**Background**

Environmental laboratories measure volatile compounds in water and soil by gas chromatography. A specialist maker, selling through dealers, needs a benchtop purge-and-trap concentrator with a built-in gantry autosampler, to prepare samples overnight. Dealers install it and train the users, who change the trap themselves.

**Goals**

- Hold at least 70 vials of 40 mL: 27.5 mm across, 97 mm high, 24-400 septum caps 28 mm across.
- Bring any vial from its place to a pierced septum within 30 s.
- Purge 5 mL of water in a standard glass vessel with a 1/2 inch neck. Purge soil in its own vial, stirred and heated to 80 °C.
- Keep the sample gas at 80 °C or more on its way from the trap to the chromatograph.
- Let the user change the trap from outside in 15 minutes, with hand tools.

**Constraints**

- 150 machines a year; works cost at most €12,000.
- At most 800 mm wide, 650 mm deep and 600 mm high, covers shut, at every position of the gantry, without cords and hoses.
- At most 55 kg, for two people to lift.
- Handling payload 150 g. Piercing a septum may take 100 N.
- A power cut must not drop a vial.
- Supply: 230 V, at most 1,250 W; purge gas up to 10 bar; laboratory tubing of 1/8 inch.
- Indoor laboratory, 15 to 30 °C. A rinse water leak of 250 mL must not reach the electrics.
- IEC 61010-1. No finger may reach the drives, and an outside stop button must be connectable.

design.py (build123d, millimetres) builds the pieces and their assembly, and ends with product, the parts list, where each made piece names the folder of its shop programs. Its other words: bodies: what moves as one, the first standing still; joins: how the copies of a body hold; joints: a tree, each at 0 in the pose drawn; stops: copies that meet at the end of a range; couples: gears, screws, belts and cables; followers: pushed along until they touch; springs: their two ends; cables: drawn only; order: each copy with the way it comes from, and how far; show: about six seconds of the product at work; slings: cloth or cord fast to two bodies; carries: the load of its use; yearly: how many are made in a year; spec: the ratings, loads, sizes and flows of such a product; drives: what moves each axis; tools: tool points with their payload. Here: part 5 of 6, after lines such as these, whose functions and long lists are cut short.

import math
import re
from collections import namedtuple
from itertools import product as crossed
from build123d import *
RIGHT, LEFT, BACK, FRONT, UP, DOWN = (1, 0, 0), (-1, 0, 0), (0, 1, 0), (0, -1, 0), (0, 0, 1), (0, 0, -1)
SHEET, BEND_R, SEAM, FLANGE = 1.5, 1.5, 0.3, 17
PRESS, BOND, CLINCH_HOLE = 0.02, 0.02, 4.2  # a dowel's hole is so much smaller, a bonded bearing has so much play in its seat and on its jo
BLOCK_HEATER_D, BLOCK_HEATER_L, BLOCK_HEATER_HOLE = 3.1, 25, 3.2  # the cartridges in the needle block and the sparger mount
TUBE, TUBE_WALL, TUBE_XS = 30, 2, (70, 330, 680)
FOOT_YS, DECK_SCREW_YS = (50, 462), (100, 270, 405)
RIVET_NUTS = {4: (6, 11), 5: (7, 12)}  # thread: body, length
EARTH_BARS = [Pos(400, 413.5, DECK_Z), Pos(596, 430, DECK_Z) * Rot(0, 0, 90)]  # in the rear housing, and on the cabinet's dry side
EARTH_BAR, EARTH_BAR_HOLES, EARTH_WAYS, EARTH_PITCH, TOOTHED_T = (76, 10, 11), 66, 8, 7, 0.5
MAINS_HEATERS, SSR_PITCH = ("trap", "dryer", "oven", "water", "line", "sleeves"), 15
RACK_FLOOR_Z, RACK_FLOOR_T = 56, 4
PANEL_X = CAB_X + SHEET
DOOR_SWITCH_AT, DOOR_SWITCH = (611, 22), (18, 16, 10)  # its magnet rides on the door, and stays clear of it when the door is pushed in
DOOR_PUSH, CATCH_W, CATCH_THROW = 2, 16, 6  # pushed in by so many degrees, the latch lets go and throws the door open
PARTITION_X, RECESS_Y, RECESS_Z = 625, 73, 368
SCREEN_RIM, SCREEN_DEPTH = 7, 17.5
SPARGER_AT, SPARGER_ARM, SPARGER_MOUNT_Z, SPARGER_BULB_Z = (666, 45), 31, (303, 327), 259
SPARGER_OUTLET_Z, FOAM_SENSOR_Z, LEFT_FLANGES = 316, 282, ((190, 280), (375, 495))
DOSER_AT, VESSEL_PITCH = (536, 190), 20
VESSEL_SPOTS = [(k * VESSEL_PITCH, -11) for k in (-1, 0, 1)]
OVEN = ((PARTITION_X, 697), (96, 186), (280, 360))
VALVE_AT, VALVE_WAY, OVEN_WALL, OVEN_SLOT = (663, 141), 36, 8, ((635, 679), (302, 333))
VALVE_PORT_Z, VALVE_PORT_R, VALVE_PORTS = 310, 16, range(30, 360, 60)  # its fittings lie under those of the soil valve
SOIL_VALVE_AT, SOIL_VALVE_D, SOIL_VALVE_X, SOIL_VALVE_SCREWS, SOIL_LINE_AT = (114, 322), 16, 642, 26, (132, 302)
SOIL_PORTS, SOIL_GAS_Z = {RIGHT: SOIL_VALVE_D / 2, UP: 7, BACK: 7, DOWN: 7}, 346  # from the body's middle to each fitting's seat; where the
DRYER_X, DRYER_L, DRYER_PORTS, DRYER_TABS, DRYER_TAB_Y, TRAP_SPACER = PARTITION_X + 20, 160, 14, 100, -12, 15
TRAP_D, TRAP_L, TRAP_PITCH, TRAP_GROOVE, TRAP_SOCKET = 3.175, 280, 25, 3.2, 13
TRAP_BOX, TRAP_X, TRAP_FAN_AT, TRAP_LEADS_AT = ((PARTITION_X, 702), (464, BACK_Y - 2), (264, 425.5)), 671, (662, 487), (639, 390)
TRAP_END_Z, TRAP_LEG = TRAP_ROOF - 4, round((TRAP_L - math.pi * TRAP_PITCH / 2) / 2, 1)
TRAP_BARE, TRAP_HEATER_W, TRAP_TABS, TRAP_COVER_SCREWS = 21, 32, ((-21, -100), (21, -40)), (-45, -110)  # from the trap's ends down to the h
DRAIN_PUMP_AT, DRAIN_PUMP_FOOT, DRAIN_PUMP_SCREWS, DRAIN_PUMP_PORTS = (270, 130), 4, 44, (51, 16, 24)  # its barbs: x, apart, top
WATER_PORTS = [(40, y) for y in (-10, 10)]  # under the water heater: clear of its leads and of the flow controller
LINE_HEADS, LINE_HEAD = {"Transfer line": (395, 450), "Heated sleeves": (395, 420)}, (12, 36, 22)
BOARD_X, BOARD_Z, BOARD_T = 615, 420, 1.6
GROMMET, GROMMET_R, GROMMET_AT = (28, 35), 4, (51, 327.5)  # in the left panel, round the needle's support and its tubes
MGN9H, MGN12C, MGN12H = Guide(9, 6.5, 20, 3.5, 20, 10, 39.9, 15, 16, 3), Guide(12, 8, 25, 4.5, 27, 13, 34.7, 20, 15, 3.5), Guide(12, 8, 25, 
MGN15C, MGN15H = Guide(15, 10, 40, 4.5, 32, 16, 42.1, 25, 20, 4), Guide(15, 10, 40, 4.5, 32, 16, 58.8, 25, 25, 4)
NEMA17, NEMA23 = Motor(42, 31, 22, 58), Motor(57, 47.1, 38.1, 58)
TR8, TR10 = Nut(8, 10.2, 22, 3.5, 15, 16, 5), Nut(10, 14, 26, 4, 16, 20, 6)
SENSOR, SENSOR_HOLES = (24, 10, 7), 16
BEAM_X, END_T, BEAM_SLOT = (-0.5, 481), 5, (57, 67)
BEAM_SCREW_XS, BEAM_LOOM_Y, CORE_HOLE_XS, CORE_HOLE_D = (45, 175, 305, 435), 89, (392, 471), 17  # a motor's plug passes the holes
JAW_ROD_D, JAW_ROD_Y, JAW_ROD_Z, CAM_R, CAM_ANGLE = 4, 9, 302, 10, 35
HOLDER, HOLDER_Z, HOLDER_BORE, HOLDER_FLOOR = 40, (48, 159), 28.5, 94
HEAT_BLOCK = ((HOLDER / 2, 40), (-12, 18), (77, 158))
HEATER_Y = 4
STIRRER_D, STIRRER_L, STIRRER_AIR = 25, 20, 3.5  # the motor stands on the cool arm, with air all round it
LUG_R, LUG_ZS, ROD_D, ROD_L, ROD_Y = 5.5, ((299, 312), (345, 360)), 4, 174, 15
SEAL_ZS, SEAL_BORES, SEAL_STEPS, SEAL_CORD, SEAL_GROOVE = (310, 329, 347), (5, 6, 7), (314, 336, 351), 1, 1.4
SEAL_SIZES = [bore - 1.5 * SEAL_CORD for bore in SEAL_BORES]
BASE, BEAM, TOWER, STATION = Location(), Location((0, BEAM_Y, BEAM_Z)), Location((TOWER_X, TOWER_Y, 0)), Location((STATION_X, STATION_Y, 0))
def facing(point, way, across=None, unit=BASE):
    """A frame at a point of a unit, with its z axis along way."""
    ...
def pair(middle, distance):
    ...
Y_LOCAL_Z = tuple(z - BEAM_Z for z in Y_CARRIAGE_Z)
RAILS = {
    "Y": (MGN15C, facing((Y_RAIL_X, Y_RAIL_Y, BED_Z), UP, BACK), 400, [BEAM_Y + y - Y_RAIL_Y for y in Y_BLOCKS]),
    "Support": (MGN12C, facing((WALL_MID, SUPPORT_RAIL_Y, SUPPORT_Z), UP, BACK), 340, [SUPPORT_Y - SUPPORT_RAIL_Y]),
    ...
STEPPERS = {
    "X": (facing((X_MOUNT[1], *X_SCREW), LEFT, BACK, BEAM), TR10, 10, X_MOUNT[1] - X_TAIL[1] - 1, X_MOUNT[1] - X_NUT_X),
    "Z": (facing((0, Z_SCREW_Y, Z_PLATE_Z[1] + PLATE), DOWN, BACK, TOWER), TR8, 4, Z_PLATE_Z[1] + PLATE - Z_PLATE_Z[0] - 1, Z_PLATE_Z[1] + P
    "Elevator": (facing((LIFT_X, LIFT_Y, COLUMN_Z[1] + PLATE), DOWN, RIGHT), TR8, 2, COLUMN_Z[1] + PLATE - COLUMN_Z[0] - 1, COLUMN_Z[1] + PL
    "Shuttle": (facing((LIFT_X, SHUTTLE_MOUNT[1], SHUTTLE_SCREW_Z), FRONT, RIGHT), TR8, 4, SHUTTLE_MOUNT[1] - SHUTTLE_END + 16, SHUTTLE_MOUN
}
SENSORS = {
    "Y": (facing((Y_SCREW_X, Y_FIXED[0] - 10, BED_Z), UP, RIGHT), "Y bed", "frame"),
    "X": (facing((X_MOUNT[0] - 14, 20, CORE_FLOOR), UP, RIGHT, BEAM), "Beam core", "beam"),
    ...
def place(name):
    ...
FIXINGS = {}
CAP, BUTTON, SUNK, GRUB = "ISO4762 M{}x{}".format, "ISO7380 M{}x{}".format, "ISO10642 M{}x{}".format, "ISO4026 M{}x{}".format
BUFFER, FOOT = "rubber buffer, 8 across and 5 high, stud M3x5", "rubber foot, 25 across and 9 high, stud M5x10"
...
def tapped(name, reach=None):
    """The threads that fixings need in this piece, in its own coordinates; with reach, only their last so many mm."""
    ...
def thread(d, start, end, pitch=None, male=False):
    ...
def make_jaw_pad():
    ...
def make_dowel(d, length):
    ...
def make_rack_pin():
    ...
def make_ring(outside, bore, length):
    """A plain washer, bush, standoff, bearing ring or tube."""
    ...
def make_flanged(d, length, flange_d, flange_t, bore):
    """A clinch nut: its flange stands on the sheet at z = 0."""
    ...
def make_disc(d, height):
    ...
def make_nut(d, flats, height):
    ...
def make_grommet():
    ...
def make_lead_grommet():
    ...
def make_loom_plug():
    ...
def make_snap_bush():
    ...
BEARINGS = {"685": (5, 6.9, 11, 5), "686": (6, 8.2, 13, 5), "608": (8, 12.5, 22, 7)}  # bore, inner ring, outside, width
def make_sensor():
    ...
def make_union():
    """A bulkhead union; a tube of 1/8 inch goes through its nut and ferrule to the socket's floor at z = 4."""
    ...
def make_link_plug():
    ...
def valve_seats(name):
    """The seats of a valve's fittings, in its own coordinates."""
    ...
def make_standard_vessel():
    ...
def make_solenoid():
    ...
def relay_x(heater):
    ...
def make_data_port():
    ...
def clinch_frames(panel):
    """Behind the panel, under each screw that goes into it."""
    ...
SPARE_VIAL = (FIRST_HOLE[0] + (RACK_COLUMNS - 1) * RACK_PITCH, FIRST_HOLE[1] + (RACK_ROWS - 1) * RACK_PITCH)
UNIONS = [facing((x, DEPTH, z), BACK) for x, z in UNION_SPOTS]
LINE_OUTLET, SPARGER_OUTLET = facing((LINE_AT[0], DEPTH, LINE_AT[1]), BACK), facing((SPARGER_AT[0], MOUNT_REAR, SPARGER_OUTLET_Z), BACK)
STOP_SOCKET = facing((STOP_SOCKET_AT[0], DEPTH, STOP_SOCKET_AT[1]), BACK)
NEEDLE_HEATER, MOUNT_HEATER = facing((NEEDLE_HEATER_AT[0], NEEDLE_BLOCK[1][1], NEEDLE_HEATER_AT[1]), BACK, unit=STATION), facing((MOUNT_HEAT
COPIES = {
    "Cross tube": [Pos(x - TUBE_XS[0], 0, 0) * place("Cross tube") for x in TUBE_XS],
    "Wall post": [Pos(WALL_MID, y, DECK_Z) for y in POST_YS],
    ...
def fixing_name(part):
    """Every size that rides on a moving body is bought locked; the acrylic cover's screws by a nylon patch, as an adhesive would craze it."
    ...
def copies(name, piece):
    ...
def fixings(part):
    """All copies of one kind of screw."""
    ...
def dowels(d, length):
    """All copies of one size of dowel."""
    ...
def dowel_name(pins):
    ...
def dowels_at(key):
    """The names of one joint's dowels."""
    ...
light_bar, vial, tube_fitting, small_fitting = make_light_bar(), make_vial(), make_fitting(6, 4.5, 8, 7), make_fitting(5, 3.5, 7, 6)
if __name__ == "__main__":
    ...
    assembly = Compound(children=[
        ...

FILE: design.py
        STOP_SOCKET * Pos(0, 0, -SHEET - 8) * make_nut(16, 24, 8),  # Socket nut-1
        STOP_SOCKET * Pos(0, 0, 13) * make_link_plug(),  # Link plug-1
        *[frame * make_union() for frame in UNIONS],  # Bulkhead union
        *[frame * Pos(0, 0, -SHEET - 4) * make_nut(8, 13, 4) for frame in UNIONS + COPIES["Trap union"]],  # Union nut
        *[frame * tube_fitting for kind in ("Top", "Front", "Rear", "Mount") for frame in COPIES[f"{kind} fitting"]],  # Tube fitting
        *copies("Needle fitting", small_fitting),  # Needle fitting
        *copies("Valve fitting", small_fitting),  # Valve fitting
        *copies("Solenoid valve", make_solenoid()),  # Solenoid valve
        *copies("Standard vessel", make_standard_vessel()),  # Standard vessel
        STATION * Pos(0, 0, HOLDER_FLOOR) * vial,  # Sample vial-1
        Pos(*SPARE_VIAL, RACK_FLOOR_Z) * vial,  # Waiting vial-1
        *copies("Cable sleeve", make_ring(CORE_HOLE_D - 0.1, CORE_HOLE_D - 2, 24)),  # Cable sleeve
        *copies("Data port", make_data_port()),  # Data port
        *copies("Optical sensor", make_sensor()),  # Optical sensor
        *copies("Jaw pad", make_jaw_pad()),  # Jaw pad
        *copies("Small magnet", make_disc(6, 3)),  # Small magnet
        *copies("Jaw rod", make_dowel(JAW_ROD_D, 45)),  # Jaw rod
        *copies("Cam pin", make_dowel(3, 10)),  # Cam pin
        *copies("Rack pin", make_rack_pin()),  # Rack pin
        *dowels(2.5, 8),  # Dowel 2.5x8
        *dowels(3, 8),  # Dowel 3x8
        *dowels(3, 12),  # Dowel 3x12
        *dowels(4, 12),  # Dowel 4x12
        *copies("Hinge pin", make_dowel(4, 16)),  # Hinge pin
        *copies("Hinge washer", make_ring(9, 4.3, 0.8)),  # Hinge washer
        *copies("Stripper rod", make_dowel(ROD_D, ROD_L)),  # Stripper rod
        *copies("Rod bush", make_ring(5.5, ROD_D + 0.06, 10)),  # Rod bush
        *copies("Cable bush", make_snap_bush()),  # Cable bush
        Pos(PANEL_X, *GROMMET_AT) * make_grommet(),  # Tube grommet-1
        facing((TRAP_LEADS_AT[0], TRAP_BOX[1][0], TRAP_LEADS_AT[1]), FRONT) * make_lead_grommet(),  # Lead grommet-1
        BEAM * Pos(BEAM_X[1], BEAM_LOOM_Y, sum(Y_LOCAL_Z) / 2) * make_loom_plug(),  # Loom plug-1
        *copies("Clinch nut", make_flanged(CLINCH_HOLE, 0.9, 6.3, 1.5, 3)),  # Clinch nut
        *copies("Standoff", make_ring(CLINCH_HOLE, 3, 10)),  # Standoff
        *fixings(GRUB(3, 3)),  # Set screw M3x3 with thread lock
        *fixings(GRUB(3, 4)),  # Set screw M3x4 with PTFE sealant
        *fixings(GRUB(3, 6)),  # Set screw M3x6 with thread lock
        *fixings(GRUB(4, 6)),  # Set screw M4x6 with thread lock
        *fixings(CAP(2, 6)),  # Cap screw M2x6 with thread lock
        *fixings(CAP(2, 10)),  # Cap screw M2x10 with thread lock
        *fixings(CAP(3, 8)),  # Cap screw M3x8 with thread lock
        *fixings(CAP(3, 10)),  # Cap screw M3x10 with thread lock
        *fixings(CAP(3, 12)),  # Cap screw M3x12 with thread lock
        *fixings(CAP(3, 16)),  # Cap screw M3x16 with thread lock
        *fixings(CAP(3, 20)),  # Cap screw M3x20
        *fixings(CAP(3, 25)),  # Cap screw M3x25
        *fixings(CAP(3, 30)),  # Cap screw M3x30 with thread lock
        *fixings(CAP(4, 10)),  # Cap screw M4x10 with thread lock
        *fixings(CAP(4, 12)),  # Cap screw M4x12 with thread lock
        *fixings(CAP(4, 16)),  # Cap screw M4x16 with thread lock
        *fixings(CAP(4, 20)),  # Cap screw M4x20 with thread lock
        *fixings(CAP(4, 25)),  # Cap screw M4x25
        *fixings(CAP(4, 50)),  # Cap screw M4x50
        *fixings(BUTTON(3, 6)),  # Button screw M3x6 with thread lock
        *fixings(BUTTON(3, 8)),  # Button screw M3x8
        *fixings(BUTTON(3, 10)),  # Button screw M3x10 with nylon patch
        *fixings(BUTTON(3, 12)),  # Button screw M3x12 with thread lock
        *fixings(BUTTON(3, 16)),  # Button screw M3x16 with thread lock
        *fixings(BUTTON(3, 20)),  # Button screw M3x20
        *fixings(BUTTON(4, 8)),  # Button screw M4x8
        *fixings(SUNK(2, 6)),  # Countersunk screw M2x6 with thread lock
        *fixings(SUNK(3, 16)),  # Countersunk screw M3x16 with thread lock
        *fixings(SUNK(4, 12)),  # Countersunk screw M4x12 with thread lock
        *fixings(SUNK(4, 16)),  # Countersunk screw M4x16 with thread lock
        *fixings(SUNK(4, 20)),  # Countersunk screw M4x20 with thread lock
        *fixings("TAPPING 2.2x6.5"),  # Tapping screw 2.2x6.5
        *fixings(SHOULDER),  # Shoulder screw with thread lock
        *fixings(BUFFER),  # Buffer
        *fixings(FOOT),  # Foot
    ])


# ---------------------------------------------------------------- Cables and tubes

def spot(frame, x=0, y=0, z=0):
    return [round(v, 3) for v in (frame * Pos(x, y, z)).position]


def way_of(frame):
    return [round(v, 6) for v in Plane(frame).z_dir]


# The middle of each socket, on its board
SOCKETS = {
    "Main board": {"supply": (-38, -40), "stop": (-26, -40), "relays": (-10, -40), "pump": (8, -40), "valve": (23, -40), "drives": (37, -40),
                   "bus": (-38, 40), "PC": (-25, 40), "GC": (-10, 40), "link": (2.5, 40), "door": (0, 0), "display": (15, 40), "flow": (30, 40), **{heater: (48, 30 - 12 * k) for k, heater in enumerate(MAINS_HEATERS)}},
    "Stepper board": {"supply": (-62, 40), "tower": (-46, 40), "next": (-31, 40), "X home": (-19, 40), "Y home": (10, 40), "Shuttle home": (22, 40), "Elevator home": (34, 40), "bus": (56, 40),
                      **{axis: (38 * k - 57, -40) for k, axis in enumerate(("Y", "X", "Shuttle", "Elevator"))}},
    "Valve board": {"supply": (-42, 40), "cup": (-25, 40), "stirrer": (-11, 40), "doser": (1, 40), "fan": (12, 40), "foam": (23, 40), "bus": (40, 40), "drain": (-40, -40), "vent": (52, -22), "soil": (52, 14),
                    "needle": (-22, 12), "mount": (-22, -8), "pump": (36, -14), "trap fan": (36, 2), **{f"valve {n}": (10 * n - 40, -40) for n in range(1, 9)}},
    "Tower board": {"link": (0, 30), "Z": (0, -31), "Z home": (19.5, -14), "lights": (19.5, 12), "grip": (-19.5, 8)},
    "Light board": {"lights": (0, 37)},
}


def on(name, point, way):
    """A terminal or port, in its piece's own coordinates."""
    return facing(point, way, unit=place(name))


def socket(board, name):
    return on(f"{board} board", (*SOCKETS[f"{board} board"][name], BOARD_T), UP)


def motor_plug(axis):
    kind = NEMA23 if axis == "Y" else NEMA17
    return on(f"{axis} motor", (kind.frame / 2 + 5, 0, 9 - kind.length), RIGHT)


def sensor_lead(axis, point, way):
    return facing(point, way, unit=SENSORS[axis][0])


def mouth(kind, n, height=7):
    return COPIES[kind][n - 1] * Pos(0, 0, height)


def union(n):
    return facing((0, 0, -14), DOWN, unit=UNIONS[n - 1])


def earth_stud(panel):
    return facing((-18, 0, TOOTHED_T + 2.2), LEFT, unit=EARTH_STUDS[panel])


def earth_bar(n, way):
    return EARTH_BARS[n - 1] * Pos((way - (EARTH_WAYS + 1) / 2) * EARTH_PITCH, 0, EARTH_BAR[2])


def relay(heater, y=-20):
    return on("Heater relays", (relay_x(heater), y, 34), UP)


def line_head(name, y, way):
    return on(name, (LINE_HEAD[0], y, 0), way)


def soil_port(way):
    return mouth("Valve fitting", 1 + list(SOIL_PORTS).index(way), 6)


def sleeve_lead(n):
    """Where the lead of one of the five sleeves leaves their terminal box."""
    return on("Heated sleeves", (LINE_HEAD[0], *list(crossed((-14, -8, -2), (6, -6)))[n - 1]), RIGHT)


def pump_port(n):
    x, apart, top = DRAIN_PUMP_PORTS
    return on("Drain pump", (x, pair(0, apart)[n - 1], top), UP)


def regulator_port(y, way):
    return on("Pressure regulator", (14, y, 21 * way[2]), way)


def water_port(n):
    return on("Water heater", (*WATER_PORTS[n - 1], -85), DOWN)


def selector_port(x, y):
    return on("Syringe pump", (x, y, 206), UP)


def sleeve_end(x, z, way):
    """Where a tube leaves the oven's room, and its heated sleeve begins."""
    return facing((x, OVEN[1][1] - OVEN_WALL, z), way)


def valve_port(angle):
    return mouth("Valve fitting", 1 + len(SOIL_PORTS) + VALVE_PORTS.index(angle), 6)


def trap_end(n):
    return facing((0, 0, -14), DOWN, unit=COPIES["Trap union"][n - 1])


def trap_lead(up):
    return on("Trap heater", (-TRAP_HEATER_W / 2, 0, TRAP_LEADS_AT[1] - TRAP_END_Z + up), LEFT)


def dryer_port(y, way):
    return on("Moisture trap", (DRYER_X - PARTITION_X, y, way[2] * DRYER_L / 2), way)


def run(kind, start, moves, end, body="frame", unit=BASE):
    """A cable from start to end. A move such as x20 or y5z9 leads to the next corner, in the unit's coordinates; a bare letter takes the end's value;
    r30 sets the radius of the corners that follow; @beam hands them to another body, so that the stretch before is the one that flexes."""
    d, finish = kind
    here, goal = [(unit.inverse() * frame).position for frame in (start, end)]
    corners, radius = [(here, body, 0)], 3.05 * d
    for move in moves.split():
        if move[0] == "@":
            body = move[1:]
        elif move[0] == "r":
            radius = float(move[1:]) or 3.05 * d
        else:
            given = dict(re.findall(r"([xyz])([-\d.]*)", move))
            here = Vector(*[(float(given[a]) if given[a] else last) if a in given else now for a, now, last in zip("xyz", here, goal)])
            corners.append((here, body, radius))
    corners.append((goal, body, 0))
    ways = [(b[0] - a[0]).normalized() for a, b in zip(corners, corners[1:])]
    through = []
    for (point, body, radius), before, after in zip(corners, [ways[0], *ways], [*ways, ways[-1]]):
        reach = radius * math.tan(math.radians(before.get_angle(after)) / 2)
        for at, way in ((point - before * reach, before), (point + after * reach, after))[:2 if reach else 1]:
            if not through or math.dist(through[-1][1], spot(unit, *at)) > 0.05:
                through.append([body, spot(unit, *at), [round(v, 4) for v in way]])
    return {"d": d, "finish": finish, "through": through}


def wires(cable, colours=("red", "black"), pitch=2, plug=-1):
    """The same way for single wires in a bundle. They part at both ends: at the plug, to a row of pins along y."""
    count, before = len(colours), Vector(cable["through"][0][2])
    d = round(cable["d"] / (1 + 1 / math.sin(math.pi / count)), 2)
    spokes = [[Plane((0, 0, 0), z_dir=before).x_dir.rotate(Axis((0, 0, 0), before), 360 * k / count) * (cable["d"] - d) / 2 for k in range(count)]]
    for body, at, way in cable["through"][1:]:
        turn = before.get_angle(Vector(way))
        spokes.append([spoke.rotate(Axis((0, 0, 0), before.cross(Vector(way))), turn) for spoke in spokes[-1]] if turn > 0.1 else spokes[-1])
        before = Vector(way)
    pins = sorted(range(count), key=lambda k: spokes[plug][k].Y)
    spokes[plug], spokes[-1 - plug] = [Vector(0, (pins.index(k) - (count - 1) / 2) * pitch, 0) for k in range(count)], [spoke * 2 for spoke in spokes[-1 - plug]]
    return [{"d": d, "finish": f"{colour} rubber", "through": [[body, [round(v, 3) for v in Vector(at) + ring[k]], way] for (body, at, way), ring in zip(cable["through"], spokes)]}
            for k, colour in enumerate(colours)]


MAINS, HEATER, EARTH, POWER = (6, "black rubber"), (4, "brown rubber"), (3, "green-yellow rubber"), (5, "red rubber")
MOTOR, DATA, THIN, LEAD, PAIR = (4.5, "black rubber"), (4, "grey rubber"), (3, "grey rubber"), (2.5, "black rubber"), (2, "black rubber")
GAS, LIQUID = (1.6, "stainless steel"), (1.6, "#d8cdb4 plastic")
SLEEVED, TRANSFER = (6, "#b9bcbf fabric"), (12, "#b5522d fabric")  # a gas tube in its heated sleeve
SOIL_ENTRY, SPARGER_ENTRY = (OVEN[0][0] + OVEN_WALL + 1, *SOIL_LINE_AT), (SPARGER_AT[0], OVEN[1][0] + OVEN_WALL, SPARGER_OUTLET_Z)
UPPER_ROW, DRYER_IN_X, DRYER_OUT_X, TRAP_LINE_X, TRANSFER_X = 328, SOIL_VALVE_X, 650, 658, 672  # where the sleeves lie in the oven's slot
CABLES = [
    # Mains
    run(MAINS, on("Mains inlet", (-7, -12, -32), DOWN), "y417 x123 z x", on("Power supply", (-101, -3, 95), FRONT)),
    run(MAINS, on("Mains inlet", (7, -12, -32), DOWN), "y z165 x", on("Stop relay", (-8, -18, 48), UP)),
    run(MAINS, on("Stop relay", (8, -18, 48), UP), "z114 y393 x y", relay("trap", 10)),
    run(HEATER, relay("trap"), "z93 y390 z159 y417 x582 y390 z192 x639 y363 z393 y", trap_lead(3)),
    run(HEATER, relay("dryer"), "z150 y462 x501 z192 y396 x z159 y336 z", on("Moisture trap", (DRYER_X - PARTITION_X, 6, -62), BACK)),
    run(HEATER, relay("oven"), "z93 y390 z153 y417 x585 z255 y177 x633 y204 z y177 x", on("Six-port valve", (14, 22, 35), BACK)),
    run(HEATER, relay("water"), "z156 y468 x570 y435 x609 z339 y393 x z396 y", on("Water heater", (44, 10, 75), UP)),
    run(HEATER, relay("line"), "z93 y474 z159 x570 z195 y x660 z", line_head("Transfer line", 4, RIGHT)),
    run(HEATER, relay("sleeves"), "z156 y456 x483 y423 x615 y456 z327 y x654 z", line_head("Heated sleeves", 4, RIGHT)),
    run(THIN, line_head("Transfer line", -4, RIGHT), "x670 y440 xy465z", facing((-7.5, 0, -14), DOWN, unit=LINE_OUTLET)),  # each heater's lead enters its sleeve at an end
    run(THIN, sleeve_lead(1), "x648 y360 z324 y384 x615 y357 x591 y171 x z288 y", facing((612, 129, SOIL_LINE_AT[1] - 3), DOWN)),
    run(THIN, sleeve_lead(2), "x z468 y", facing((SPARGER_AT[0], 87, SPARGER_OUTLET_Z + 3), UP)),
    run(THIN, sleeve_lead(3), "x z462 y", dryer_port(-DRYER_PORTS / 2, UP) * Pos(4.5, 0, 0)),
    run(THIN, sleeve_lead(4), "x675 z453 y x", dryer_port(DRYER_PORTS / 2, UP) * Pos(4.5, 0, 0)),
    run(THIN, sleeve_lead(5), "x648 y417 x627 y z450 x", Pos(-4.5, 0, 0) * trap_end(1)),
    # Earth; the hood's lead is long enough for the hood to be lifted off and stood beside the machine
    run(EARTH, on("Mains inlet", (0, 14, -32), DOWN), "y465 z96 x y", earth_bar(1, 1)),
    run(EARTH, on("Power supply", (-101, -3, 80), FRONT), "y426 x270 y393 z66 x y", earth_bar(1, 2)),
    run(EARTH, on("Mains inlet", (4, 14, -32), DOWN), "y470 x y", earth_stud("Housing back")),
    run(EARTH, on("Earth lug", (-18, 0, 2.2), LEFT), "x60 y x309 z99 x", earth_bar(1, 4)),
    run(EARTH, earth_stud("Rear housing"), "x z69 y", earth_bar(1, 5)),
    run(EARTH, on("Heater relays", (0, 24.5, 16), UP), "z81 x447 y x", earth_bar(1, 6)),
    run(EARTH, earth_stud("Left panel"), "y z51 x441 z72 x", earth_bar(1, 7)),
    run(EARTH, earth_bar(1, 8), "z66 y393 x471 y468 z141 x498 y447 z78 y x", earth_bar(2, 4)),
    run(EARTH, earth_stud("Partition"), "y z69 x", earth_bar(2, 1)),
    run(EARTH, earth_stud("Hood"), "y394 z72 x690 z300 y374 z195 x669 y393 x618 z216 y z87 x", earth_bar(2, 2)),
    run(EARTH, earth_stud("Cabinet back"), "z102 y", earth_bar(2, 8)),
    # 24 V, the stop circuit and the bus
    run(POWER, on("Power supply", (-101, -3, 65), FRONT), "y417 z165 y x", on("Stop relay", (-8, 0, 48), UP)),
    run(POWER, on("Stop relay", (8, 0, 48), UP), "z144 y417 x501 y486 z y", socket("Stepper", "supply")),
    run(DATA, on("Stop relay", (8, 9, 48), UP), "z156 y504 x480 y x543 y504 z y", socket("Valve", "supply")),
    run(THIN, on("Stop relay", (0, 6, 48), UP), "z171 x477 y429 z150 x498 z186 x621 z360 y x591 z", socket("Main", "drives")),
    run(DATA, on("Power supply", (-101, -3, 45), FRONT), "y423 x276 z150 x507 y489 z x534 y", socket("Main", "supply")),
    run(THIN, socket("Main", "stop"), "x591 z354 x621 y318 z186 x498 y444 z147 y x", on("Stop relay", (0, 18, 48), UP)),
    run(THIN, socket("Main", "link"), "x z", facing((0, 0, -12), DOWN, unit=STOP_SOCKET)),
    run(PAIR, socket("Main", "door"), "x600 y38 x614 z68 x611y", on("Door switch", (0, 0, DOOR_SWITCH[2]), UP)),
    run(DATA, socket("Main", "relays"), "x591 z354 x618 z150 y411 x483 z114 y x", relay("sleeves", 10)),
    run(THIN, socket("Main", "bus"), "x591 y", socket("Stepper", "bus")),
    run(THIN, socket("Stepper", "next"), "x591 z486 y z", socket("Valve", "bus")),
    run(DATA, socket("Main", "display"), "x579 y81 x z", on("Display", (0, 0, -SCREEN_DEPTH), DOWN)),
    run(THIN, socket("Main", "PC"), "x z", facing((0, 0, -10), DOWN, unit=COPIES["Data port"][0])),
    run(THIN, socket("Main", "GC"), "x588 z492 y483 x z", facing((0, 0, -10), DOWN, unit=COPIES["Data port"][1])),
    run(DATA, socket("Main", "pump"), "x579 z351 x z270 y", on("Syringe pump", (10, 50, 210), UP)),
    run(THIN, socket("Main", "flow"), "x588 z363 x613.4 y390 z210 x y", on("Flow controller", (12, 10, 50), UP)),
    run(THIN, socket("Main", "valve"), "x591 y69 x630 y174 z x", on("Six-port valve", (-10, 22, 75), BACK)),
    # Temperature sensors
    run(PAIR, socket("Main", "trap"), "x603 z465 y66 x627 y405 x654 z387 x639 y", trap_lead(-3)),
    run(PAIR, socket("Main", "dryer"), "x591 z456 y66 x627 y x663 z", on("Moisture trap", (DRYER_X - PARTITION_X + 6, 0, 58), RIGHT)),
    run(PAIR, socket("Main", "oven"), "x591 y69 z441 x630 z y171 x", on("Six-port valve", (0, 22, 55), BACK)),

    run(PAIR, socket("Main", "water"), "x588 z471 y66 x627 y x", on("Water heater", (20, 10, 75), UP)),
    run(PAIR, socket("Main", "line"), "x585 z468 y69 x y", on("Transfer line", (6, 0, LINE_HEAD[2] / 2), UP)),
    run(PAIR, socket("Main", "sleeves"), "x591 y381 z330 x z402 y", on("Heated sleeves", (6, 0, -LINE_HEAD[2] / 2), DOWN)),
    # Fixed motors and their home sensors
    run(MOTOR, motor_plug("Y"), "z y", socket("Stepper", "Y")),
    run(MOTOR, motor_plug("Shuttle"), "x600 z342 x570 y z", socket("Stepper", "Shuttle")),
    run(PAIR, sensor_lead("Y", (SENSOR[0] / 2, 0, 4), RIGHT), "x597 y366 z447 y x582 z", socket("Stepper", "Y home")),
    run(PAIR, sensor_lead("Shuttle", (0, -5, 4), FRONT), "x570 y270 z243 x597 z x582 y", socket("Stepper", "Shuttle home")),
    # Through the Y loop in the cabinet; the first also through the X loop in the duct
    run(DATA, on("Tower board", (0, 36, BOARD_T + 2.5), BACK), "y434.5 z351.6 y459 @beam r36 x130 z278 r0 x380 x420y436z312 x513 z353.5 y400 @frame r48 y217 z450 r0 y z492 x588 z", socket("Stepper", "tower"), "tower"),
    run(MOTOR, motor_plug("X"), "y468 x440 y440.5z312 x520 z353.5 y400 @frame r48 y217 z450 r0 y333 x585 y z", socket("Stepper", "X"), "beam"),
    run(PAIR, sensor_lead("X", (0, 5, 4), BACK), "y399.7 x392z302 y432 x410z312 x506 z353.5 y400 @frame r48 y217 z450 r0 y318 z474 y z", socket("Stepper", "X home"), "beam"),
    # In the tower; the grip motor has two wires, and its encoder four
    run(MOTOR, socket("Tower", "Z"), "z", motor_plug("Z"), "tower", TOWER),
    run(PAIR, sensor_lead("Z", (SENSOR[0] / 2, 0, 3), RIGHT), "z402.4 y55 x24.5y35 y6 z424 y", socket("Tower", "Z home"), "tower", TOWER),
    run(LEAD, on("Light board", (0, 40, -2.5), BACK), "z440 y8 x24.5 y", socket("Tower", "lights"), "tower", TOWER),
    *wires(run(THIN, socket("Tower", "grip"), "x-24.3z430 y2 x12 y-20 z272 x-12 @gripper z385 xy", on("Grip motor", (0, 0, -40), DOWN), "tower", TOWER),
           ("red", "black", "orange", "yellow", "white", "blue"), plug=0),
    # To the shuttle and the elevator: the cup's leads pass under the blade, and are tied to the shelf on both sides of the screw; the stirrer's third wire sets its speed
    run(MOTOR, motor_plug("Elevator"), "x563 z235 @frame r28 y222 z178 r0 y172 x618 z342 x585 y z", socket("Stepper", "Elevator"), "shuttle"),
    run(PAIR, sensor_lead("Elevator", (0, -5, 4), FRONT), "x557 z228 @frame r28 y222 z170 r0 y172 x618 y z366 x594 z", socket("Stepper", "Elevator home"), "shuttle"),
    run(LEAD, facing((HEAT_BLOCK[0][1] - 1, HEATER_Y, 86), RIGHT, unit=STATION), "x470.7 y68 x468.5z64 y96 x497 y52 z112 x569.5 @frame r14 y215 z84 r0 y172 x618 y z366 x591 z", socket("Valve", "cup"), "elevator"),
    *wires(run(PAIR, on("Stirrer motor", (0, STIRRER_D / 2, 3 - STIRRER_L), BACK), "y71 x468.5 y96 x500 y52 z109 x566 @frame r14 y215 z80 r0 y172 x621 y z474 x594 z", socket("Valve", "stirrer"), "elevator"),
           ("red", "white", "black"), 2.5),
    # Valves, fan and foam sensor; no lead lies over the hood's flanges, or in front of the trap duct
    *wires(run(PAIR, mouth("Solenoid valve", 1, 36), "x690 z249 x588 y483 z y", socket("Valve", "valve 1"))),
    *wires(run(PAIR, mouth("Solenoid valve", 2, 36), "x693 y138 z258 x609 z363 y x591 z", socket("Valve", "valve 2"))),
    *wires(run(PAIR, mouth("Solenoid valve", 3, 36), "x690 z237 y183 x618 z297 x591 y387 z354 y z", socket("Valve", "valve 3"))),
    *wires(run(PAIR, mouth("Solenoid valve", 4, 36), "x702 y393 z330 x603 y z", socket("Valve", "valve 4"))),
    *wires(run(PAIR, mouth("Solenoid valve", 5, 36), "x693 z249 y195 x606 y255 z366 y x591 z", socket("Valve", "valve 5"))),
    *wires(run(PAIR, mouth("Solenoid valve", 6, 36), "x696 y387 z204 x618 z360 y x591 z", socket("Valve", "valve 6"))),
    *wires(run(PAIR, mouth("Solenoid valve", 7, 36), "x693 z246 x609 y z294 x588 z", socket("Valve", "valve 7"))),
    *wires(run(PAIR, mouth("Solenoid valve", 8, 36), "x693 y z321 x597 z348 x582 z", socket("Valve", "valve 8"))),
    *wires(run(PAIR, on("Vent valve", (40, 0, 0), RIGHT), "x672 y z336 x594 z411 x579 z", socket("Valve", "vent"))),
    *wires(run(PAIR, on("Soil valve", (-20, SOIL_VALVE_D / 2, 0), BACK), "y129 z342 x576 z y", socket("Valve", "soil"))),
    *wires(run(PAIR, on("Drain valve", (-2, 0, 0), BACK), "y108 z243 y192 x618 z366 y x594 z", socket("Valve", "drain"))),
    run(PAIR, sensor_lead("Foam", (0, 0, 0), DOWN), "y84 x633 z405 y69 x591 y z", socket("Valve", "foam")),
    run(LEAD, on("Standard doser", (VESSEL_PITCH, -11, 34), UP), "z393 y z", socket("Valve", "doser")),
    *wires(run(PAIR, on("Fan", (46, 20, 12), RIGHT), "y393 z333 x603 y x588 z", socket("Valve", "fan"))),
    *wires(run(PAIR, on("Trap fan", (-20, 0, 10), LEFT), "x627 y447 z333 y414 x642 y x603 z", socket("Valve", "trap fan"))),
    *wires(run(PAIR, on("Drain pump", (10, 14, 0), BACK), "y384 x651 z333 x603 y369 z y", socket("Valve", "pump"))),
    run(LEAD, NEEDLE_HEATER, "y76 x446 x462y52z313.5 x552 z396 y z", socket("Valve", "needle")),
    run(LEAD, MOUNT_HEATER, "y87 z387 y69 x609 y x591 z", socket("Valve", "mount")),
    # Purge gas: through the regulator to the doser, and through the flow controller to the sparger, the needle, the moisture trap and the vent valve
    run(GAS, union(1), "y z102 x", regulator_port(-7, DOWN)),
    run(GAS, regulator_port(7, DOWN), "z130 xy499z110 z", on("Flow controller", (12.5, 48, -36), BACK)),
    run(GAS, regulator_port(-7, UP), "z228 y384 z207 x618 z258 x585 y x573 z", on("Standard doser", (32, -6, 6), RIGHT)),
    run(GAS, on("Flow controller", (12.5, -48, -36), FRONT), "y378 z102 x660 y222 z x", mouth("Rear fitting", 1)),
    run(GAS, on("Sparger", (SPARGER_ARM, 0, -5), UP), "z321 x684 y78 z219 y x", mouth("Top fitting", 1)),
    run(GAS, mouth("Needle fitting", 2, 6), "x618 y z243 x", mouth("Top fitting", 3)),
    run(GAS, soil_port(UP), "z346 y81 z276 x654 y x", mouth("Top fitting", 5)),
    run(GAS, dryer_port(0, DOWN), "z162 x627 y204 z219 y x", mouth("Top fitting", 7)),
    run(GAS, mouth("Front fitting", 1), "y96 x654 z108 y x", on("Vent valve", (8, 0, 16), UP)),
    # The sample's gas, kept at 150 C: from the sparger or the outer needle through the soil valve, the moisture trap and the six-port valve to the sorbent trap, and on to the chromatograph
    run(SLEEVED, mouth("Mount fitting", 2), "", facing(SPARGER_ENTRY, FRONT)),
    run(GAS, facing(SPARGER_ENTRY, BACK), "y108 x661yz", soil_port(RIGHT)),
    run(SLEEVED, mouth("Needle fitting", 1, 6), "x530 x570z302 x604 y", facing(SOIL_ENTRY, LEFT)),
    run(GAS, facing(SOIL_ENTRY, RIGHT), "x y", soil_port(DOWN)),
    run(GAS, soil_port(BACK), "y135 y150z", sleeve_end(DRYER_IN_X, UPPER_ROW, FRONT)),
    run(SLEEVED, sleeve_end(DRYER_IN_X, UPPER_ROW, BACK), "y205 z480 xy", dryer_port(DRYER_PORTS / 2, UP)),
    run(SLEEVED, sleeve_end(DRYER_OUT_X, UPPER_ROW, BACK), "y205 z472 xy", dryer_port(-DRYER_PORTS / 2, UP)),
    run(GAS, valve_port(270), "y113 x684 z340 y164 x z", sleeve_end(DRYER_OUT_X, UPPER_ROW, FRONT)),
    run(GAS, valve_port(330), "x687.25y127 z y166 x", sleeve_end(TRAP_LINE_X, UPPER_ROW, FRONT)),
    run(SLEEVED, sleeve_end(TRAP_LINE_X, UPPER_ROW, BACK), "y205 z476 xy", trap_end(1)),
    run(GAS, valve_port(30), "x687.25y155 y163 xy172", sleeve_end(TRANSFER_X, VALVE_PORT_Z, FRONT)),
    run(TRANSFER, sleeve_end(TRANSFER_X, VALVE_PORT_Z, BACK), "y216 xz", facing((0, 0, 25), DOWN, unit=LINE_OUTLET)),  # cut off at the gland
    # Carrier gas, the trap's outlet and the vent
    run(GAS, valve_port(90), "y222 z y492 x", union(2)),
    run(GAS, valve_port(150), "x640.5y154 y222 x663 z471 y z447 x", trap_end(2)),
    run(GAS, valve_port(210), "x636.15y125.5 y219 z165 x648 z x", on("Vent valve", (8, -21, 0), FRONT)),
    run(GAS, on("Vent valve", (8, 21, 0), BACK), "y375 z y462 x", union(5)),
    # Liquid: rinse water, blank water, needle, standards and sparger; the cup, the syringe and the manifold each have their own way to waste
    run(LIQUID, union(3), "y x", water_port(2)),
    run(LIQUID, water_port(1), "z162 y x", mouth("Top fitting", 8)),
    run(LIQUID, union(6), "y462 x630 y399 z207 x594 z273 y x", selector_port(8, -8)),
    run(LIQUID, mouth("Needle fitting", 4, 6), "x615 z372 x y78 z132 y", mouth("Top fitting", 4)),
    run(LIQUID, mouth("Needle fitting", 3, 6), "x612 y81 z258 y132 x y108 z168 y", mouth("Top fitting", 6)),
    run(LIQUID, mouth("Needle fitting", 5, 6), "y81 z58.5 x440 x452y71 x468.5 y96 x502.5 y52 z106 x563 @frame r14 y215 z77 r0 y172 x612 y189 z246 x z162 y", pump_port(1), "elevator"),
    run(LIQUID, pump_port(2), "z160 y470 z x", union(7)),
    run(LIQUID, selector_port(-8, -8), "z261 y402 x606 z204 x633 y450 x z", union(8)),
    run(LIQUID, selector_port(-8, -20), "z261 y36 x576 y z", on("Standard doser", (32, -16, 6), RIGHT)),
    run(LIQUID, on("Standard doser", (32, -16, -6), RIGHT), "x579 z261 x618 y129 z240 x y96 z", mouth("Front fitting", 2)),
    run(LIQUID, on("Sparger", (0, 0, -118), UP), "z342 x687 z324 y78 z129 x y", mouth("Top fitting", 2)),  # the dip tube is this line's end: it bends aside when the glass is taken off
    run(LIQUID, on("Drain valve", (0, -8, 20), UP), "z156 y48 x621 y186 x609 z240 x639 y205 z140 y222 z100 xy216z93", mouth("Rear fitting", 2)),
    run(LIQUID, on("Drain valve", (2, 0, 0), BACK), "y108 z105 x657 y471 z x", union(4)),
]


# ---------------------------------------------------------------- Pieces

WHITE, GREY, BLUE, SLATE, SILVER = "#f2f2f2 paint", "#333838 paint", "#0b3f75 paint", "#27506f paint", "aluminium"
STEEL, SHEET_ALLOY, PLATE_ALLOY, STAINLESS = "steel DC01", "aluminium 5052-H32", "aluminium 6061-T6", "stainless steel 316"
MADE = [
    (STEEL, GREY, "Skirt, Rear strip"),
    (SHEET_ALLOY, GREY, "Rear housing, Housing back"),
    (SHEET_ALLOY, WHITE, "Inner wall, Outer wall, Left panel, Slot strip, Shutter, Tower shell"),
    (PLATE_ALLOY, WHITE, "Cap bar"),
    (SHEET_ALLOY, SLATE, "Partition"),
    (STEEL, SLATE, "Sparger wall"),
    ("galvanised steel DX51D", "zinc steel", "Oven box"),
    ("mild steel S235", GREY, "Cross tube"),
    (STEEL, WHITE, "Hood, Front panel, Panel frame, Door, Cabinet back, Trap door, Bay panel"),
    (SHEET_ALLOY, SILVER, "Upper cover, Lower cover, Rack shell, Rack floor, Cable bridge, Oven lid, Trap duct, Trap box, Bearing retainer, Tie bracket, Screen brace"),
    (SHEET_ALLOY, BLUE, "Cable duct"),
    (PLATE_ALLOY, GREY, "Deck"),
    (PLATE_ALLOY, BLUE, "Wall cap, Left end plate, Right end plate"),
    (PLATE_ALLOY, SILVER, "Wall post, Rail bar, Support tongue, Rack plate, Rack post, Pivot block, Y spine, Y bed, Y tail block, Y bearing block, Y motor mount, Y carriage, Y nut bracket, "
     "X tail block, X motor mount, X carriage, X nut bracket, Z plate, Z carriage, Motor plate, Tail plate, Gripper body, Jaw, Jaw cam, Shuttle carriage, Shuttle motor mount, "
     "Elevator column, Elevator carriage, Elevator arm, Holder, Heater block, Magnet hub, Yoke"),
    ("aluminium 6063-T6", "#1c1c1c paint", "Beam core"),
    (STAINLESS, "stainless steel", "Needle block, Needle support, Stripper plate, Needle guide, Sparger mount, Manifold"),
    ("stainless steel 304", "stainless steel", "Heater cover"),
    ("spring steel", "zinc steel", "Stripper spring, Jaw spring"),
    ("acetal (POM)", "#d8cdb4 plastic", "Drip pan"),
    ("acrylic", "#0d3552 clear", "Sparger cover"),
    ("PA12", "white plastic", "Light holder"),
    ("PA12", BLUE, "Tower cap"),
    ("FR4", "green plastic", "Main board, Stepper board, Valve board, Tower board, Light board"),
]
LIGHT_BARS = {"Green light bar": "#12e01e plastic", "Yellow light bar": "#f5f000 plastic", "Red light bar": "#f01414 plastic"}


def bought(what, finish, grams=None, **more):
    return {"bought": what, "finish": finish, **({"grams": grams} if grams else {}), **more}


def stud(d, length, pitch=None, top=0):
    return [thread(d, (0, 0, top), (0, 0, top - length), pitch, True)]


def guide_pieces(axis):
    kind, frame, length, blocks = RAILS[axis]
    size = {MGN9H: "MGN9H", MGN12C: "MGN12C", MGN12H: "MGN12H", MGN15C: "MGN15C", MGN15H: "MGN15H"}[kind]
    what = f"linear guide {size}, rail {length} long"
    return {f"{axis} rail": bought(what, "steel", material="hardened steel"), f"{axis} block": bought(what, "steel", material="hardened steel", threads=tapped(f"{axis} block", kind.tapped)[:4])}


def nut_threads(name, nut):
    return [thread(3, (*hole["from"][:2], 0), (*hole["from"][:2], -nut.flange_t)) for hole in tapped(name)]


def stepper_pieces(axis):
    frame, nut, lead, length, seat = STEPPERS[axis]
    what = f"NEMA 17 stepper motor 24 V 1.5 A 0.4 N m with encoder and lead screw Tr{nut.screw}x{lead}, {length:g} long"
    return {f"{axis} motor": bought(what, "black paint", 260, threads=tapped(f"{axis} motor", 4.1)), f"{axis} screw": bought(what, "stainless steel", material="stainless steel 303"),
            f"{axis} nut": bought(what, "brass", material="phosphor bronze", threads=nut_threads(f"{axis} nut", nut))}


def both(names, what, finishes, grams, **more):
    """The fixed and the moving part of a bought unit."""
    return {name: bought(what, finish, mass, **(more if name == names[0] else {})) for name, finish, mass in zip(names, finishes, grams)}


def port_threads(name):
    return [thread(5, seat.position, (seat * Pos(0, 0, -4)).position) for seat in valve_seats(name)]


def fixing_piece(part):
    if part == SHOULDER:
        return bought(part, "stainless steel", material="stainless steel 303", threads=stud(2, 4))
    if part in (BUFFER, FOOT):
        return bought(part, "black rubber", material="rubber", threads=stud(3, 5) if part == BUFFER else stud(5, 10))
    return bought(part, WHITE if part == SUNK(2, 6) else "blackened steel" if part.startswith("ISO4762") else "stainless steel")


Y_LEAD, VESSEL_THREAD = 10, 1.5
Y_SCREW_SET, VIAL = f"lead screw Tr10x{Y_LEAD} with machined ends and flanged nut", "40 mL VOA vial with 24-400 septum cap"
PIECES = {
    **{name: {"folder": name.lower().replace(" ", "_"), "material": material, "finish": finish} for material, finish, names in MADE for name in names.split(", ")},
    **{name: {"folder": "light_bar", "material": "resin", "finish": finish} for name, finish in LIGHT_BARS.items()},
    **{name: piece for axis in RAILS for name, piece in guide_pieces(axis).items()},
    **{name: piece for axis in STEPPERS for name, piece in stepper_pieces(axis).items()},
    **{f"{ring} ring {size}": bought(f"BEARING {size}", "steel") for size in BEARINGS for ring in ("Inner", "Outer")},
    **{fixing_name(f.part): fixing_piece(f.part) for f in FIXINGS.values()},
    **both(("Y motor", "Y rotor"), "NEMA 23 stepper motor 24 V 2 A 0.9 N m with encoder", ("black paint", "steel"), (480, 190)),
    **both(("Grip motor", "Grip rotor"), "planetary gear motor, 16 across, 24 V 2 W 0.3 N m at 15 rpm, with encoder", ("steel", "steel"), (34, 4), threads=tapped("Grip motor", 3.8)),
    **both(("Stirrer motor", "Stirrer rotor"), "brushless motor, 25 across, 24 V 3 W 0.01 N m, with its driver", ("steel", "steel"), (40, 4), threads=tapped("Stirrer motor", 4.6)),
    **both(("Syringe pump", "Plunger"), "syringe pump 25 mL, stroke 60, 24 V 20 W, with motor, selector valve and RS-485 driver", ("aluminium", "stainless steel"), (950, 50)),
    **both(("Six-port valve", "Valve rotor"), "six-port valve for 1/16 inch tube, with motor actuator 24 V 15 W and oven heater 230 V 100 W with Pt1000 sensor and thermal fuse", ("stainless steel", "stainless steel"), (720, 35),
           threads=port_threads("Six-port valve")),
    "Y screw": bought(Y_SCREW_SET, "stainless steel", material="stainless steel 303"),
    "Y nut": bought(Y_SCREW_SET, "brass", material="phosphor bronze", threads=nut_threads("Y nut", TR10)),
    "Coupling": bought("shaft coupling with set screws, bores 8 and 8", "aluminium", 18, threads=[thread(4, (10, 0, z), (4, 0, z)) for z in (7.5, 23.5)]),
    "Optical sensor": bought("reflective optical sensor 24 V, NPN", "black plastic", 4),
    "Needle": bought("two-stage sampling needle, 1/8 inch, with stepped, grooved shank and M10x1 head", "stainless steel", material=STAINLESS, threads=stud(10, 6.5, 1)),
    **{f"{where} needle seal": bought(f"ORING {size:g}x{SEAL_CORD}", "black rubber", material="rubber FKM") for where, size in zip(("Lower", "Middle", "Upper"), SEAL_SIZES)},
    **{name: bought("tube fitting M5 with PTFE face seal and ferrule, for 1/16 inch tube", "stainless steel", material=STAINLESS, threads=stud(5, 3.5)) for name in ("Needle fitting", "Valve fitting")},
    "Tube fitting": bought("tube fitting M6 with PTFE face seal and ferrule, for 1/16 inch tube", "stainless steel", material=STAINLESS, threads=stud(6, 4.5)),
    "Ferrule nut": bought("compression nut M16x1, for 1/2 inch glass", "stainless steel", material=STAINLESS, threads=stud(16, 6.5, 1)),
    "Sparger ferrule": bought("PTFE ferrule, for 1/2 inch glass", "white plastic", material="PTFE"),
    "Arm stopper": bought("FKM stopper 4 x 8, bored for 1/16 inch tube", "black rubber", material="rubber FKM"),
    **{name: bought("reducing bulkhead union M8, 1/8 to 1/16 inch tube", "stainless steel", material=STAINLESS, threads=stud(8, 14, 1.25)) for name in ("Bulkhead union", "Trap union")},
    "Union nut": bought("ISO4035 M8", "stainless steel"),
    "Line gland": bought("nickel-plated brass gland M20x1.5 with long thread and silicone insert, for 9 to 14 across", "steel", material="brass C360", threads=stud(20, 14, 1.5)),
    "Gland nut": bought("ISO4035 M20x1.5", "stainless steel"),
    "Stop socket": bought("M12 panel socket, four poles, with M16x1.5 mounting thread", "steel", 22, threads=[*stud(16, 12, 1.5), thread(12, (0, 0, 13), (0, 0, 4), 1)]),
    "Socket nut": bought("ISO4035 M16x1.5", "stainless steel"),
    "Link plug": bought("M12 bridging plug, poles 1 and 2 linked", "black plastic", 12, threads=stud(12, 8, 1)),
    "Sparger": bought("fritted sparger 5 mL, 1/2 inch neck", "clear", material="glass"),  # the sample fills 50 mm of the leg, and leaves the bulb for foam
    "Drain valve": bought("solenoid valve 24 V 3 W, two ways, coil and leads sealed to IP65", "black plastic", 45),
    "Drain pump": bought("peristaltic pump 24 V 5 W, 30 mL/min, with its tube and barbs, motor and leads sealed to IP65", "black plastic", 110),
    "Vent valve": bought("in-line solenoid valve 24 V 2 W, three ways, for 1/16 inch tube, coil and leads sealed to IP65", "stainless steel", 50, threads=tapped("Vent valve", 5.1)),
    "Soil valve": bought("three-way solenoid valve 24 V 3 W for 150 C, with extended stem and a through passage, for 1/16 inch tube", "stainless steel", 75, threads=port_threads("Soil valve")),
    "Pressure regulator": bought("pressure regulator, 10 bar to 1.4 bar, with two outlets and a relief valve for 1.7 bar", "aluminium", 110, threads=tapped("Pressure regulator", 5.1)),
    "Transfer line": bought("heated transfer line, 12 across and 2 m long, 230 V 80 W with Pt1000 sensor, thermal fuse and terminal box", "black plastic", 70),  # the terminal box alone; the line, drawn among the tubes, adds about 400 g

    "Heated sleeves": bought("set of five heated sleeves in earthed stainless braid, 6 across, for 1/16 inch tube, in series, 230 V 60 W with Pt1000 sensor, thermal fuse and terminal box", "black plastic", 70),
    "Solenoid valve": bought("cartridge solenoid valve M10x1 with FKM seals, 24 V 2 W, coil and leads sealed to IP65", "stainless steel", 38, threads=stud(10, 6, 1)),
    "Standard doser": bought("three-channel dosing valve block with a through passage, 1 to 20 microlitres, 24 V 6 W", "#d8cdb4 plastic", 110, threads=[thread(12, (x, y, -12), (x, y, -3), VESSEL_THREAD) for x, y in VESSEL_SPOTS]),
    "Standard vessel": bought("amber standard vessel 15 mL with M12x1.5 cap", "#8a4b12 clear", material="glass", threads=stud(12, 8, VESSEL_THREAD, 8)),
    "Trap heater": bought("grooved heater for a U-shaped 1/8 inch trap, 230 V 400 W with Pt1000 sensor and thermal fuse", "stainless steel", 90,
                          threads=[thread(3, (0, TRAP_GROOVE / 2, z), (0, -TRAP_GROOVE / 2 - SHEET, z)) for z in TRAP_COVER_SCREWS]),
    "Sorbent trap": bought("packed sorbent trap, U-shaped, 1/8 inch by 280", "stainless steel", material=STAINLESS),
    "Trap spacer": bought("steatite spacer 3.3 x 7 x 15", "white plastic", 1.2, material="ceramic"),
    "Moisture trap": bought("moisture trap in its heater 230 V 100 W with Pt1000 sensor and thermal fuse", "stainless steel", 140),
    "Water heater": bought("rinse water heater 250 mL, 230 V 250 W with Pt1000 sensor and thermal fuse", "stainless steel", 420, threads=tapped("Water heater", 5.1)),
    "Flow controller": bought("mass flow controller 500 mL/min with outlet pressure sensor, 24 V 4 W, RS-485", "aluminium", 400, threads=tapped("Flow controller", 5.1)),
    "Cartridge heater": bought("cartridge heater 6 x 74, 24 V 50 W with Pt1000 sensor and thermal fuse", "blackened steel", 12),
    **{name: bought(f"cartridge heater 1/8 inch x {BLOCK_HEATER_L}, 24 V {watts} W with Pt1000 sensor and thermal fuse", "stainless steel", 2) for name, watts in (("Needle heater", 20), ("Mount heater", 10))},
    "Oven liner": bought("moulded microporous insulation, for 900 C", "white plastic", 38),
    "Lid liner": bought("microporous insulation plug, for 900 C", "white plastic", 8),
    "Fan": bought("fan 92 x 25, 24 V 3 W", "black plastic", 95),
    "Trap fan": bought("fan 40 x 20, 24 V 2 W", "black plastic", 30),
    "Display": bought("7 inch touch display with cover glass and computer, 24 V 8 W", "#1d1f21 plastic", 340),
    "Power supply": bought("enclosed power supply 230 V to 24 V 320 W, with fan and mounting feet", "aluminium", 900),
    "Heater relays": bought("six solid-state relays 230 V 3 A on a base plate with neutral and earth terminals, 24 V input", "black plastic", 290),
    "Stop relay": bought("three-pole power relay 16 A with safe isolation between its poles, coil 24 V, on a flange", "grey plastic", 90),
    "Mains inlet": bought("IEC 60320 C14 inlet with two-pole switch, fuses 6.3 A and filter", "black plastic", 70),
    "Earth lug": bought("ring terminal M4 for 1.5 mm2", "brass", material="copper"),
    "Toothed washer": bought("toothed lock washer DIN 6798 A 4.3", "steel", material="spring steel"),
    "Earth nut": bought("ISO4032 M4", "stainless steel"),
    "Earth bar": bought("brass earth terminal bar, eight ways", "brass", material="brass C360"),
    "Stud": bought("STUD M4x10", "steel"),
    "Weld stud": bought("capacitor-discharge weld stud M4x10, unplated", "steel", material="mild steel S235", threads=stud(4, 9, top=10)),
    "Nut": bought("ISO4032 M3", "stainless steel"),
    "Lock nut": bought("ISO10511 M4", "stainless steel"),
    **{f"Rivet nut M{d}": bought(f"countersunk rivet nut M{d}, knurled", "zinc steel", material="steel", threads=[thread(d, (0, 0, -4), (0, 0, -length))]) for d, (body, length) in RIVET_NUTS.items()},
    "Door strap": bought("polyester webbing strap, 15 wide, with two eyelets 120 apart", "black fabric", 3, material="webbing", flexible=True),
    "Cable tie": bought("nylon cable tie 2.5 x 100", "black plastic", material="PA6", flexible=True),
    "Short cable tie": bought("nylon cable tie 2.5 x 60", "black plastic", material="PA6", flexible=True),
    "Shelf cable tie": bought("nylon cable tie 2.5 x 70", "black plastic", material="PA6", flexible=True),
    "Shutter spacer": bought("aluminium spacer 3.2 x 7 x 7", "aluminium", material=PLATE_ALLOY),
    "Cable clip": bought("self-adhesive nylon cable clip", "white plastic", material="PA6"),
    "Heat break washer": bought("phenolic insulating washer 4.3 x 9 x 1.5", "#6b4a2b plastic", material="phenolic laminate"),
    "Upper spring pin": bought("spring anchor pin 3 x 18, with head", "stainless steel", material="stainless steel 303"),
    "Data port": bought("D-sub 9 socket", "steel", 9),
    **both(("Door catch", "Catch plunger"), f"push-to-open magnetic latch, 10 N, throw {CATCH_THROW}", ("white plastic", "steel"), (8, 4)),
    **both(("Door switch", "Door magnet"), "coded magnetic safety switch 24 V, closed while its magnet is within 10", ("black plastic", "black plastic"), (10, 4)),
    "Sample vial": bought(VIAL, "clear", material="glass"),
    "Waiting vial": bought(VIAL, "clear", material="glass", prop=True),
    "Jaw pad": bought("self-adhesive rubber pad 8 x 14 x 1", "black rubber", material="rubber NBR"),
    "Rack pin": bought("conical locating pin, 10 across and 23 high, shank ground to 6 m6", "stainless steel", material="stainless steel 303"),
    **{dowel_name(pins): bought(f"ISO2338 {pins.d}x{pins.length}", "stainless steel") for pins in DOWELS.values()},
    "Small magnet": bought("samarium-cobalt disc magnet 6 x 3, for 250 C", "steel", 0.7),
    "Rod bush": bought("plain bush 4 x 5.5 x 10", "bronze", material="sintered bronze"),
    "Stripper rod": bought(f"hardened and ground stainless shaft 4 h6, {ROD_L} long", "stainless steel", material="stainless steel 420"),
    "Hinge washer": bought("NYLON M4", "black plastic"),
    "Cable bush": bought("nylon snap bushing for a hole of 28", "black plastic", material="PA6"),
    "Tube grommet": bought("oblong silicone grommet for a hole of 28 x 35", "black rubber", material="silicone"),
    "Lead grommet": bought("silicone grommet for a hole of 14", "black rubber", material="silicone"),
    "Loom plug": bought("slit rubber cable plug for a hole of 17, with an opening of 14 x 5", "black rubber", material="rubber EPDM"),
    "Cable sleeve": bought("plain nylon cable bush for a hole of 17, 24 long", "black plastic", material="PA6"),
    "Clinch nut": bought("CLINCH M3", "steel"),
    "Standoff": bought("STANDOFF M3x10", "steel"),
    **{name: bought(f"ISO2338 {size}", "stainless steel") for name, size in
       {"Jaw rod": "4x45", "Cam pin": "3x10", "Hinge pin": "4x16", "Panel pin": "4x12", "Lower spring pin": "2x14"}.items()},
}


# ---------------------------------------------------------------- Bodies, joins and joints

def named(text):
    """Copies by name; a name without a number is its piece's first copy."""
    return [name if re.search(r"-\d+$", name) else f"{name}-1" for name in text.split(", ") if name]


def numbered(name, first, last):
    return [f"{name}-{n}" for n in range(first, last + 1)]


def joined(host, kind, guests):
    return [[guest, *named(host), kind] for guest in (named(guests) if isinstance(guests, str) else guests)]


def clinch_nuts(panel):
    first = 1 + sum(len(clinch_frames(other)) for other in CLINCHED[:CLINCHED.index(panel)])
    return dict(zip(numbered("Clinch nut", first, len(COPIES["Clinch nut"])), clinch_frames(panel)))


def stud_in(panel):
    return f"Stud-{list(EARTH_STUDS).index(panel) + 1}"


BODIES = {
    "frame": "Deck",
    "beam": "Y block-1, Y block-2, Y nut, Y carriage, Y nut bracket, Support block, Support tongue, Beam core, Upper cover, Lower cover, Cable duct, Left end plate, Right end plate, "
            "X tail block, X motor mount, X rail, X motor, Cable sleeve-1, Cable sleeve-2, Outer ring 686-2, Optical sensor-2, Tie bracket-1, Cable tie-1, Short cable tie-1, Loom plug",
    "Y rotor": "Y rotor, Coupling, Y screw, Inner ring 608, Inner ring 686-1",
    "tower": "X block, X nut, X carriage, X nut bracket, Tower shell, Tower cap, Z plate, Motor plate-1, Tail plate-1, Cable bridge, Z rail, Z motor, Outer ring 685-1, Optical sensor-3, "
             "Cap bar, Light holder, Tower board, Light board, Green light bar, Yellow light bar, Red light bar, Standoff-15, Standoff-16, Standoff-17, Standoff-18, Short cable tie-2",
    "X rotor": "X screw, Inner ring 686-2",
    "gripper": "Z block, Z nut, Z carriage, Gripper body, Grip motor, Jaw rod-1, Jaw rod-2",
    "Z rotor": "Z screw, Inner ring 685-1",
    "cam": "Grip rotor, Jaw cam, Cam pin-1, Cam pin-2",
    "right jaw": "Jaw-1, Jaw pad-1, Jaw pad-2",
    "left jaw": "Jaw-2, Jaw pad-3, Jaw pad-4",
    "shuttle": "Shuttle block, Shuttle nut, Shuttle carriage, Elevator column, Motor plate-2, Tail plate-2, Elevator rail, Elevator motor, Outer ring 685-2, Optical sensor-4, "
               "Shutter, Shutter spacer-1, Shutter spacer-2, Shutter spacer-3",
    "Shuttle rotor": "Shuttle screw",
    "elevator nut": "Elevator nut",
    "elevator": "Elevator block, Elevator carriage, Elevator arm, Holder, Heater block, Cartridge heater, Stirrer motor, Sample vial, "
                "Heat break washer-1, Heat break washer-2, Cable clip, Shelf cable tie-1, Shelf cable tie-2, Needle fitting-5",
    "Elevator rotor": "Elevator screw, Inner ring 685-2",
    "stirrer": "Stirrer rotor, Magnet hub, Small magnet-1, Small magnet-2",
    "stripper": "Stripper plate, Needle guide, Stripper rod-1, Stripper rod-2, Yoke, Upper spring pin-1, Upper spring pin-2",
    "plunger": "Plunger",
    "valve rotor": "Valve rotor",
    "door": "Door, Pivot block-1, Pivot block-2, Hinge pin-1, Hinge pin-2, Weld stud-1, Lock nut-1, Door magnet",
    "catch plunger": "Catch plunger",
    "cover": "Sparger cover, Pivot block-3, Pivot block-4, Hinge pin-3, Hinge pin-4, Small magnet-3",
}
JOINS = [
    *joined("Skirt", "weld", ["Rear strip-1", *numbered("Cross tube", 1, 3)]), *joined("Rear strip", "weld", numbered("Cross tube", 1, 3)),
    *[[f"Rivet nut M{d}-{n + 1}", f"Cross tube-{n // len(ys) + 1}", "crimp"] for d, ys in ((4, DECK_SCREW_YS), (5, FOOT_YS)) for n in range(len(TUBE_XS) * len(ys))],
    *[[stud_in(panel), f"{panel}-1", "press"] for panel in EARTH_STUDS], *joined("Door", "weld", "Weld stud-1"), *joined("Bay panel", "weld", "Weld stud-2"), *joined("Elevator arm", "glue", "Cable clip"),
    *[[f"Cable tie-{n}", f"Tie bracket-{n}", "tie"] for n in range(1, 5)], *joined("Cable duct", "tie", "Short cable tie-1"), *joined("Cable bridge", "tie", "Short cable tie-2"),
    *joined("Elevator carriage", "tie", numbered("Shelf cable tie", 1, 2)), *joined("Right end plate", "press", "Loom plug"), *joined("Trap box", "snap", "Lead grommet"),
    *joined("Deck", "press", [*numbered("Rack pin", 1, 2), *numbered("Panel pin", 1, 6)]), *joined("Deck", "rests", "Rack shell, Drip pan"),
    *joined("Rack shell", "weld", "Rack floor"), *joined("Rack floor", "rests", "Waiting vial"), *joined("Holder", "rests", "Sample vial"),
    *joined("Front panel", "weld", "Panel frame"), *joined("Front panel", "glue", "Display"),  # the display's rim is held by acrylic foam tape
    *joined("Oven box", "glue", "Oven liner"), *joined("Oven lid", "glue", "Lid liner"),  # the liners and the cartridges are set in ceramic cement
    *joined("Heater block", "glue", "Cartridge heater"), *joined("Needle block", "glue", "Needle heater"), *joined("Sparger mount", "glue", "Mount heater"),
    *[[f"Hinge pin-{n}", f"Pivot block-{n}", "press"] for n in range(1, 5)], *joined("Sparger cover", "glue", "Small magnet-3"), *joined("Door", "glue", "Door magnet"),
    *[join for panel in CLINCHED for join in joined(panel, "press", list(clinch_nuts(panel)))], *joined("Left panel", "snap", ["Tube grommet-1", *numbered("Cable bush", 1, 2)]), *joined("Partition", "snap", numbered("Cable bush", 3, 6)),
    *joined("Partition", "press", [*numbered("Standoff", 1, 14), "Standoff-19"]), *joined("Cable bridge", "press", numbered("Standoff", 15, 18)),
    *joined("Beam core", "glue", numbered("Cable sleeve", 1, 2)),
    *joined("Y screw", "press", "Inner ring 608, Inner ring 686-1"),  # its journals are bought to k5, and drawn at their nominal size
    # The screws that are their motors' shafts slip into their tail bearings by hand. These rings are bonded with a medium-strength anaerobic retaining compound, which cures with the screw in line
    *joined("X screw", "glue", "Inner ring 686-2"), *joined("Z screw", "glue", "Inner ring 685-1"), *joined("Elevator screw", "glue", "Inner ring 685-2"),
    *joined("Y tail block", "glue", "Outer ring 686-1"), *joined("X tail block", "glue", "Outer ring 686-2"), *[[f"Outer ring 685-{n}", f"Tail plate-{n}", "glue"] for n in (1, 2)],
    *joined("Tower shell", "weld", "Cap bar"), *joined("Tower shell", "glue", ", ".join([*LIGHT_BARS, "Light holder"])), *joined("Gripper body", "press", numbered("Jaw rod", 1, 2)), *joined("Jaw cam", "press", numbered("Cam pin", 1, 2)),
    *joined("Jaw-1", "glue", numbered("Jaw pad", 1, 2)), *joined("Jaw-2", "glue", numbered("Jaw pad", 3, 4)),
    *[join for key, pins in DOWELS.items() for join in joined(pins.pressed, "press", dowels_at(key))],
    *joined("Magnet hub", "glue", numbered("Small magnet", 1, 2)),
    *joined("Needle block", "press", [*numbered("Lower spring pin", 1, 2), *numbered("Rod bush", 1, 4)]), *joined("Yoke", "press", numbered("Upper spring pin", 1, 2)),
    *joined("Stripper plate", "press", "Needle guide, Stripper rod-1, Stripper rod-2"), *joined("Sparger", "press", "Arm stopper"),
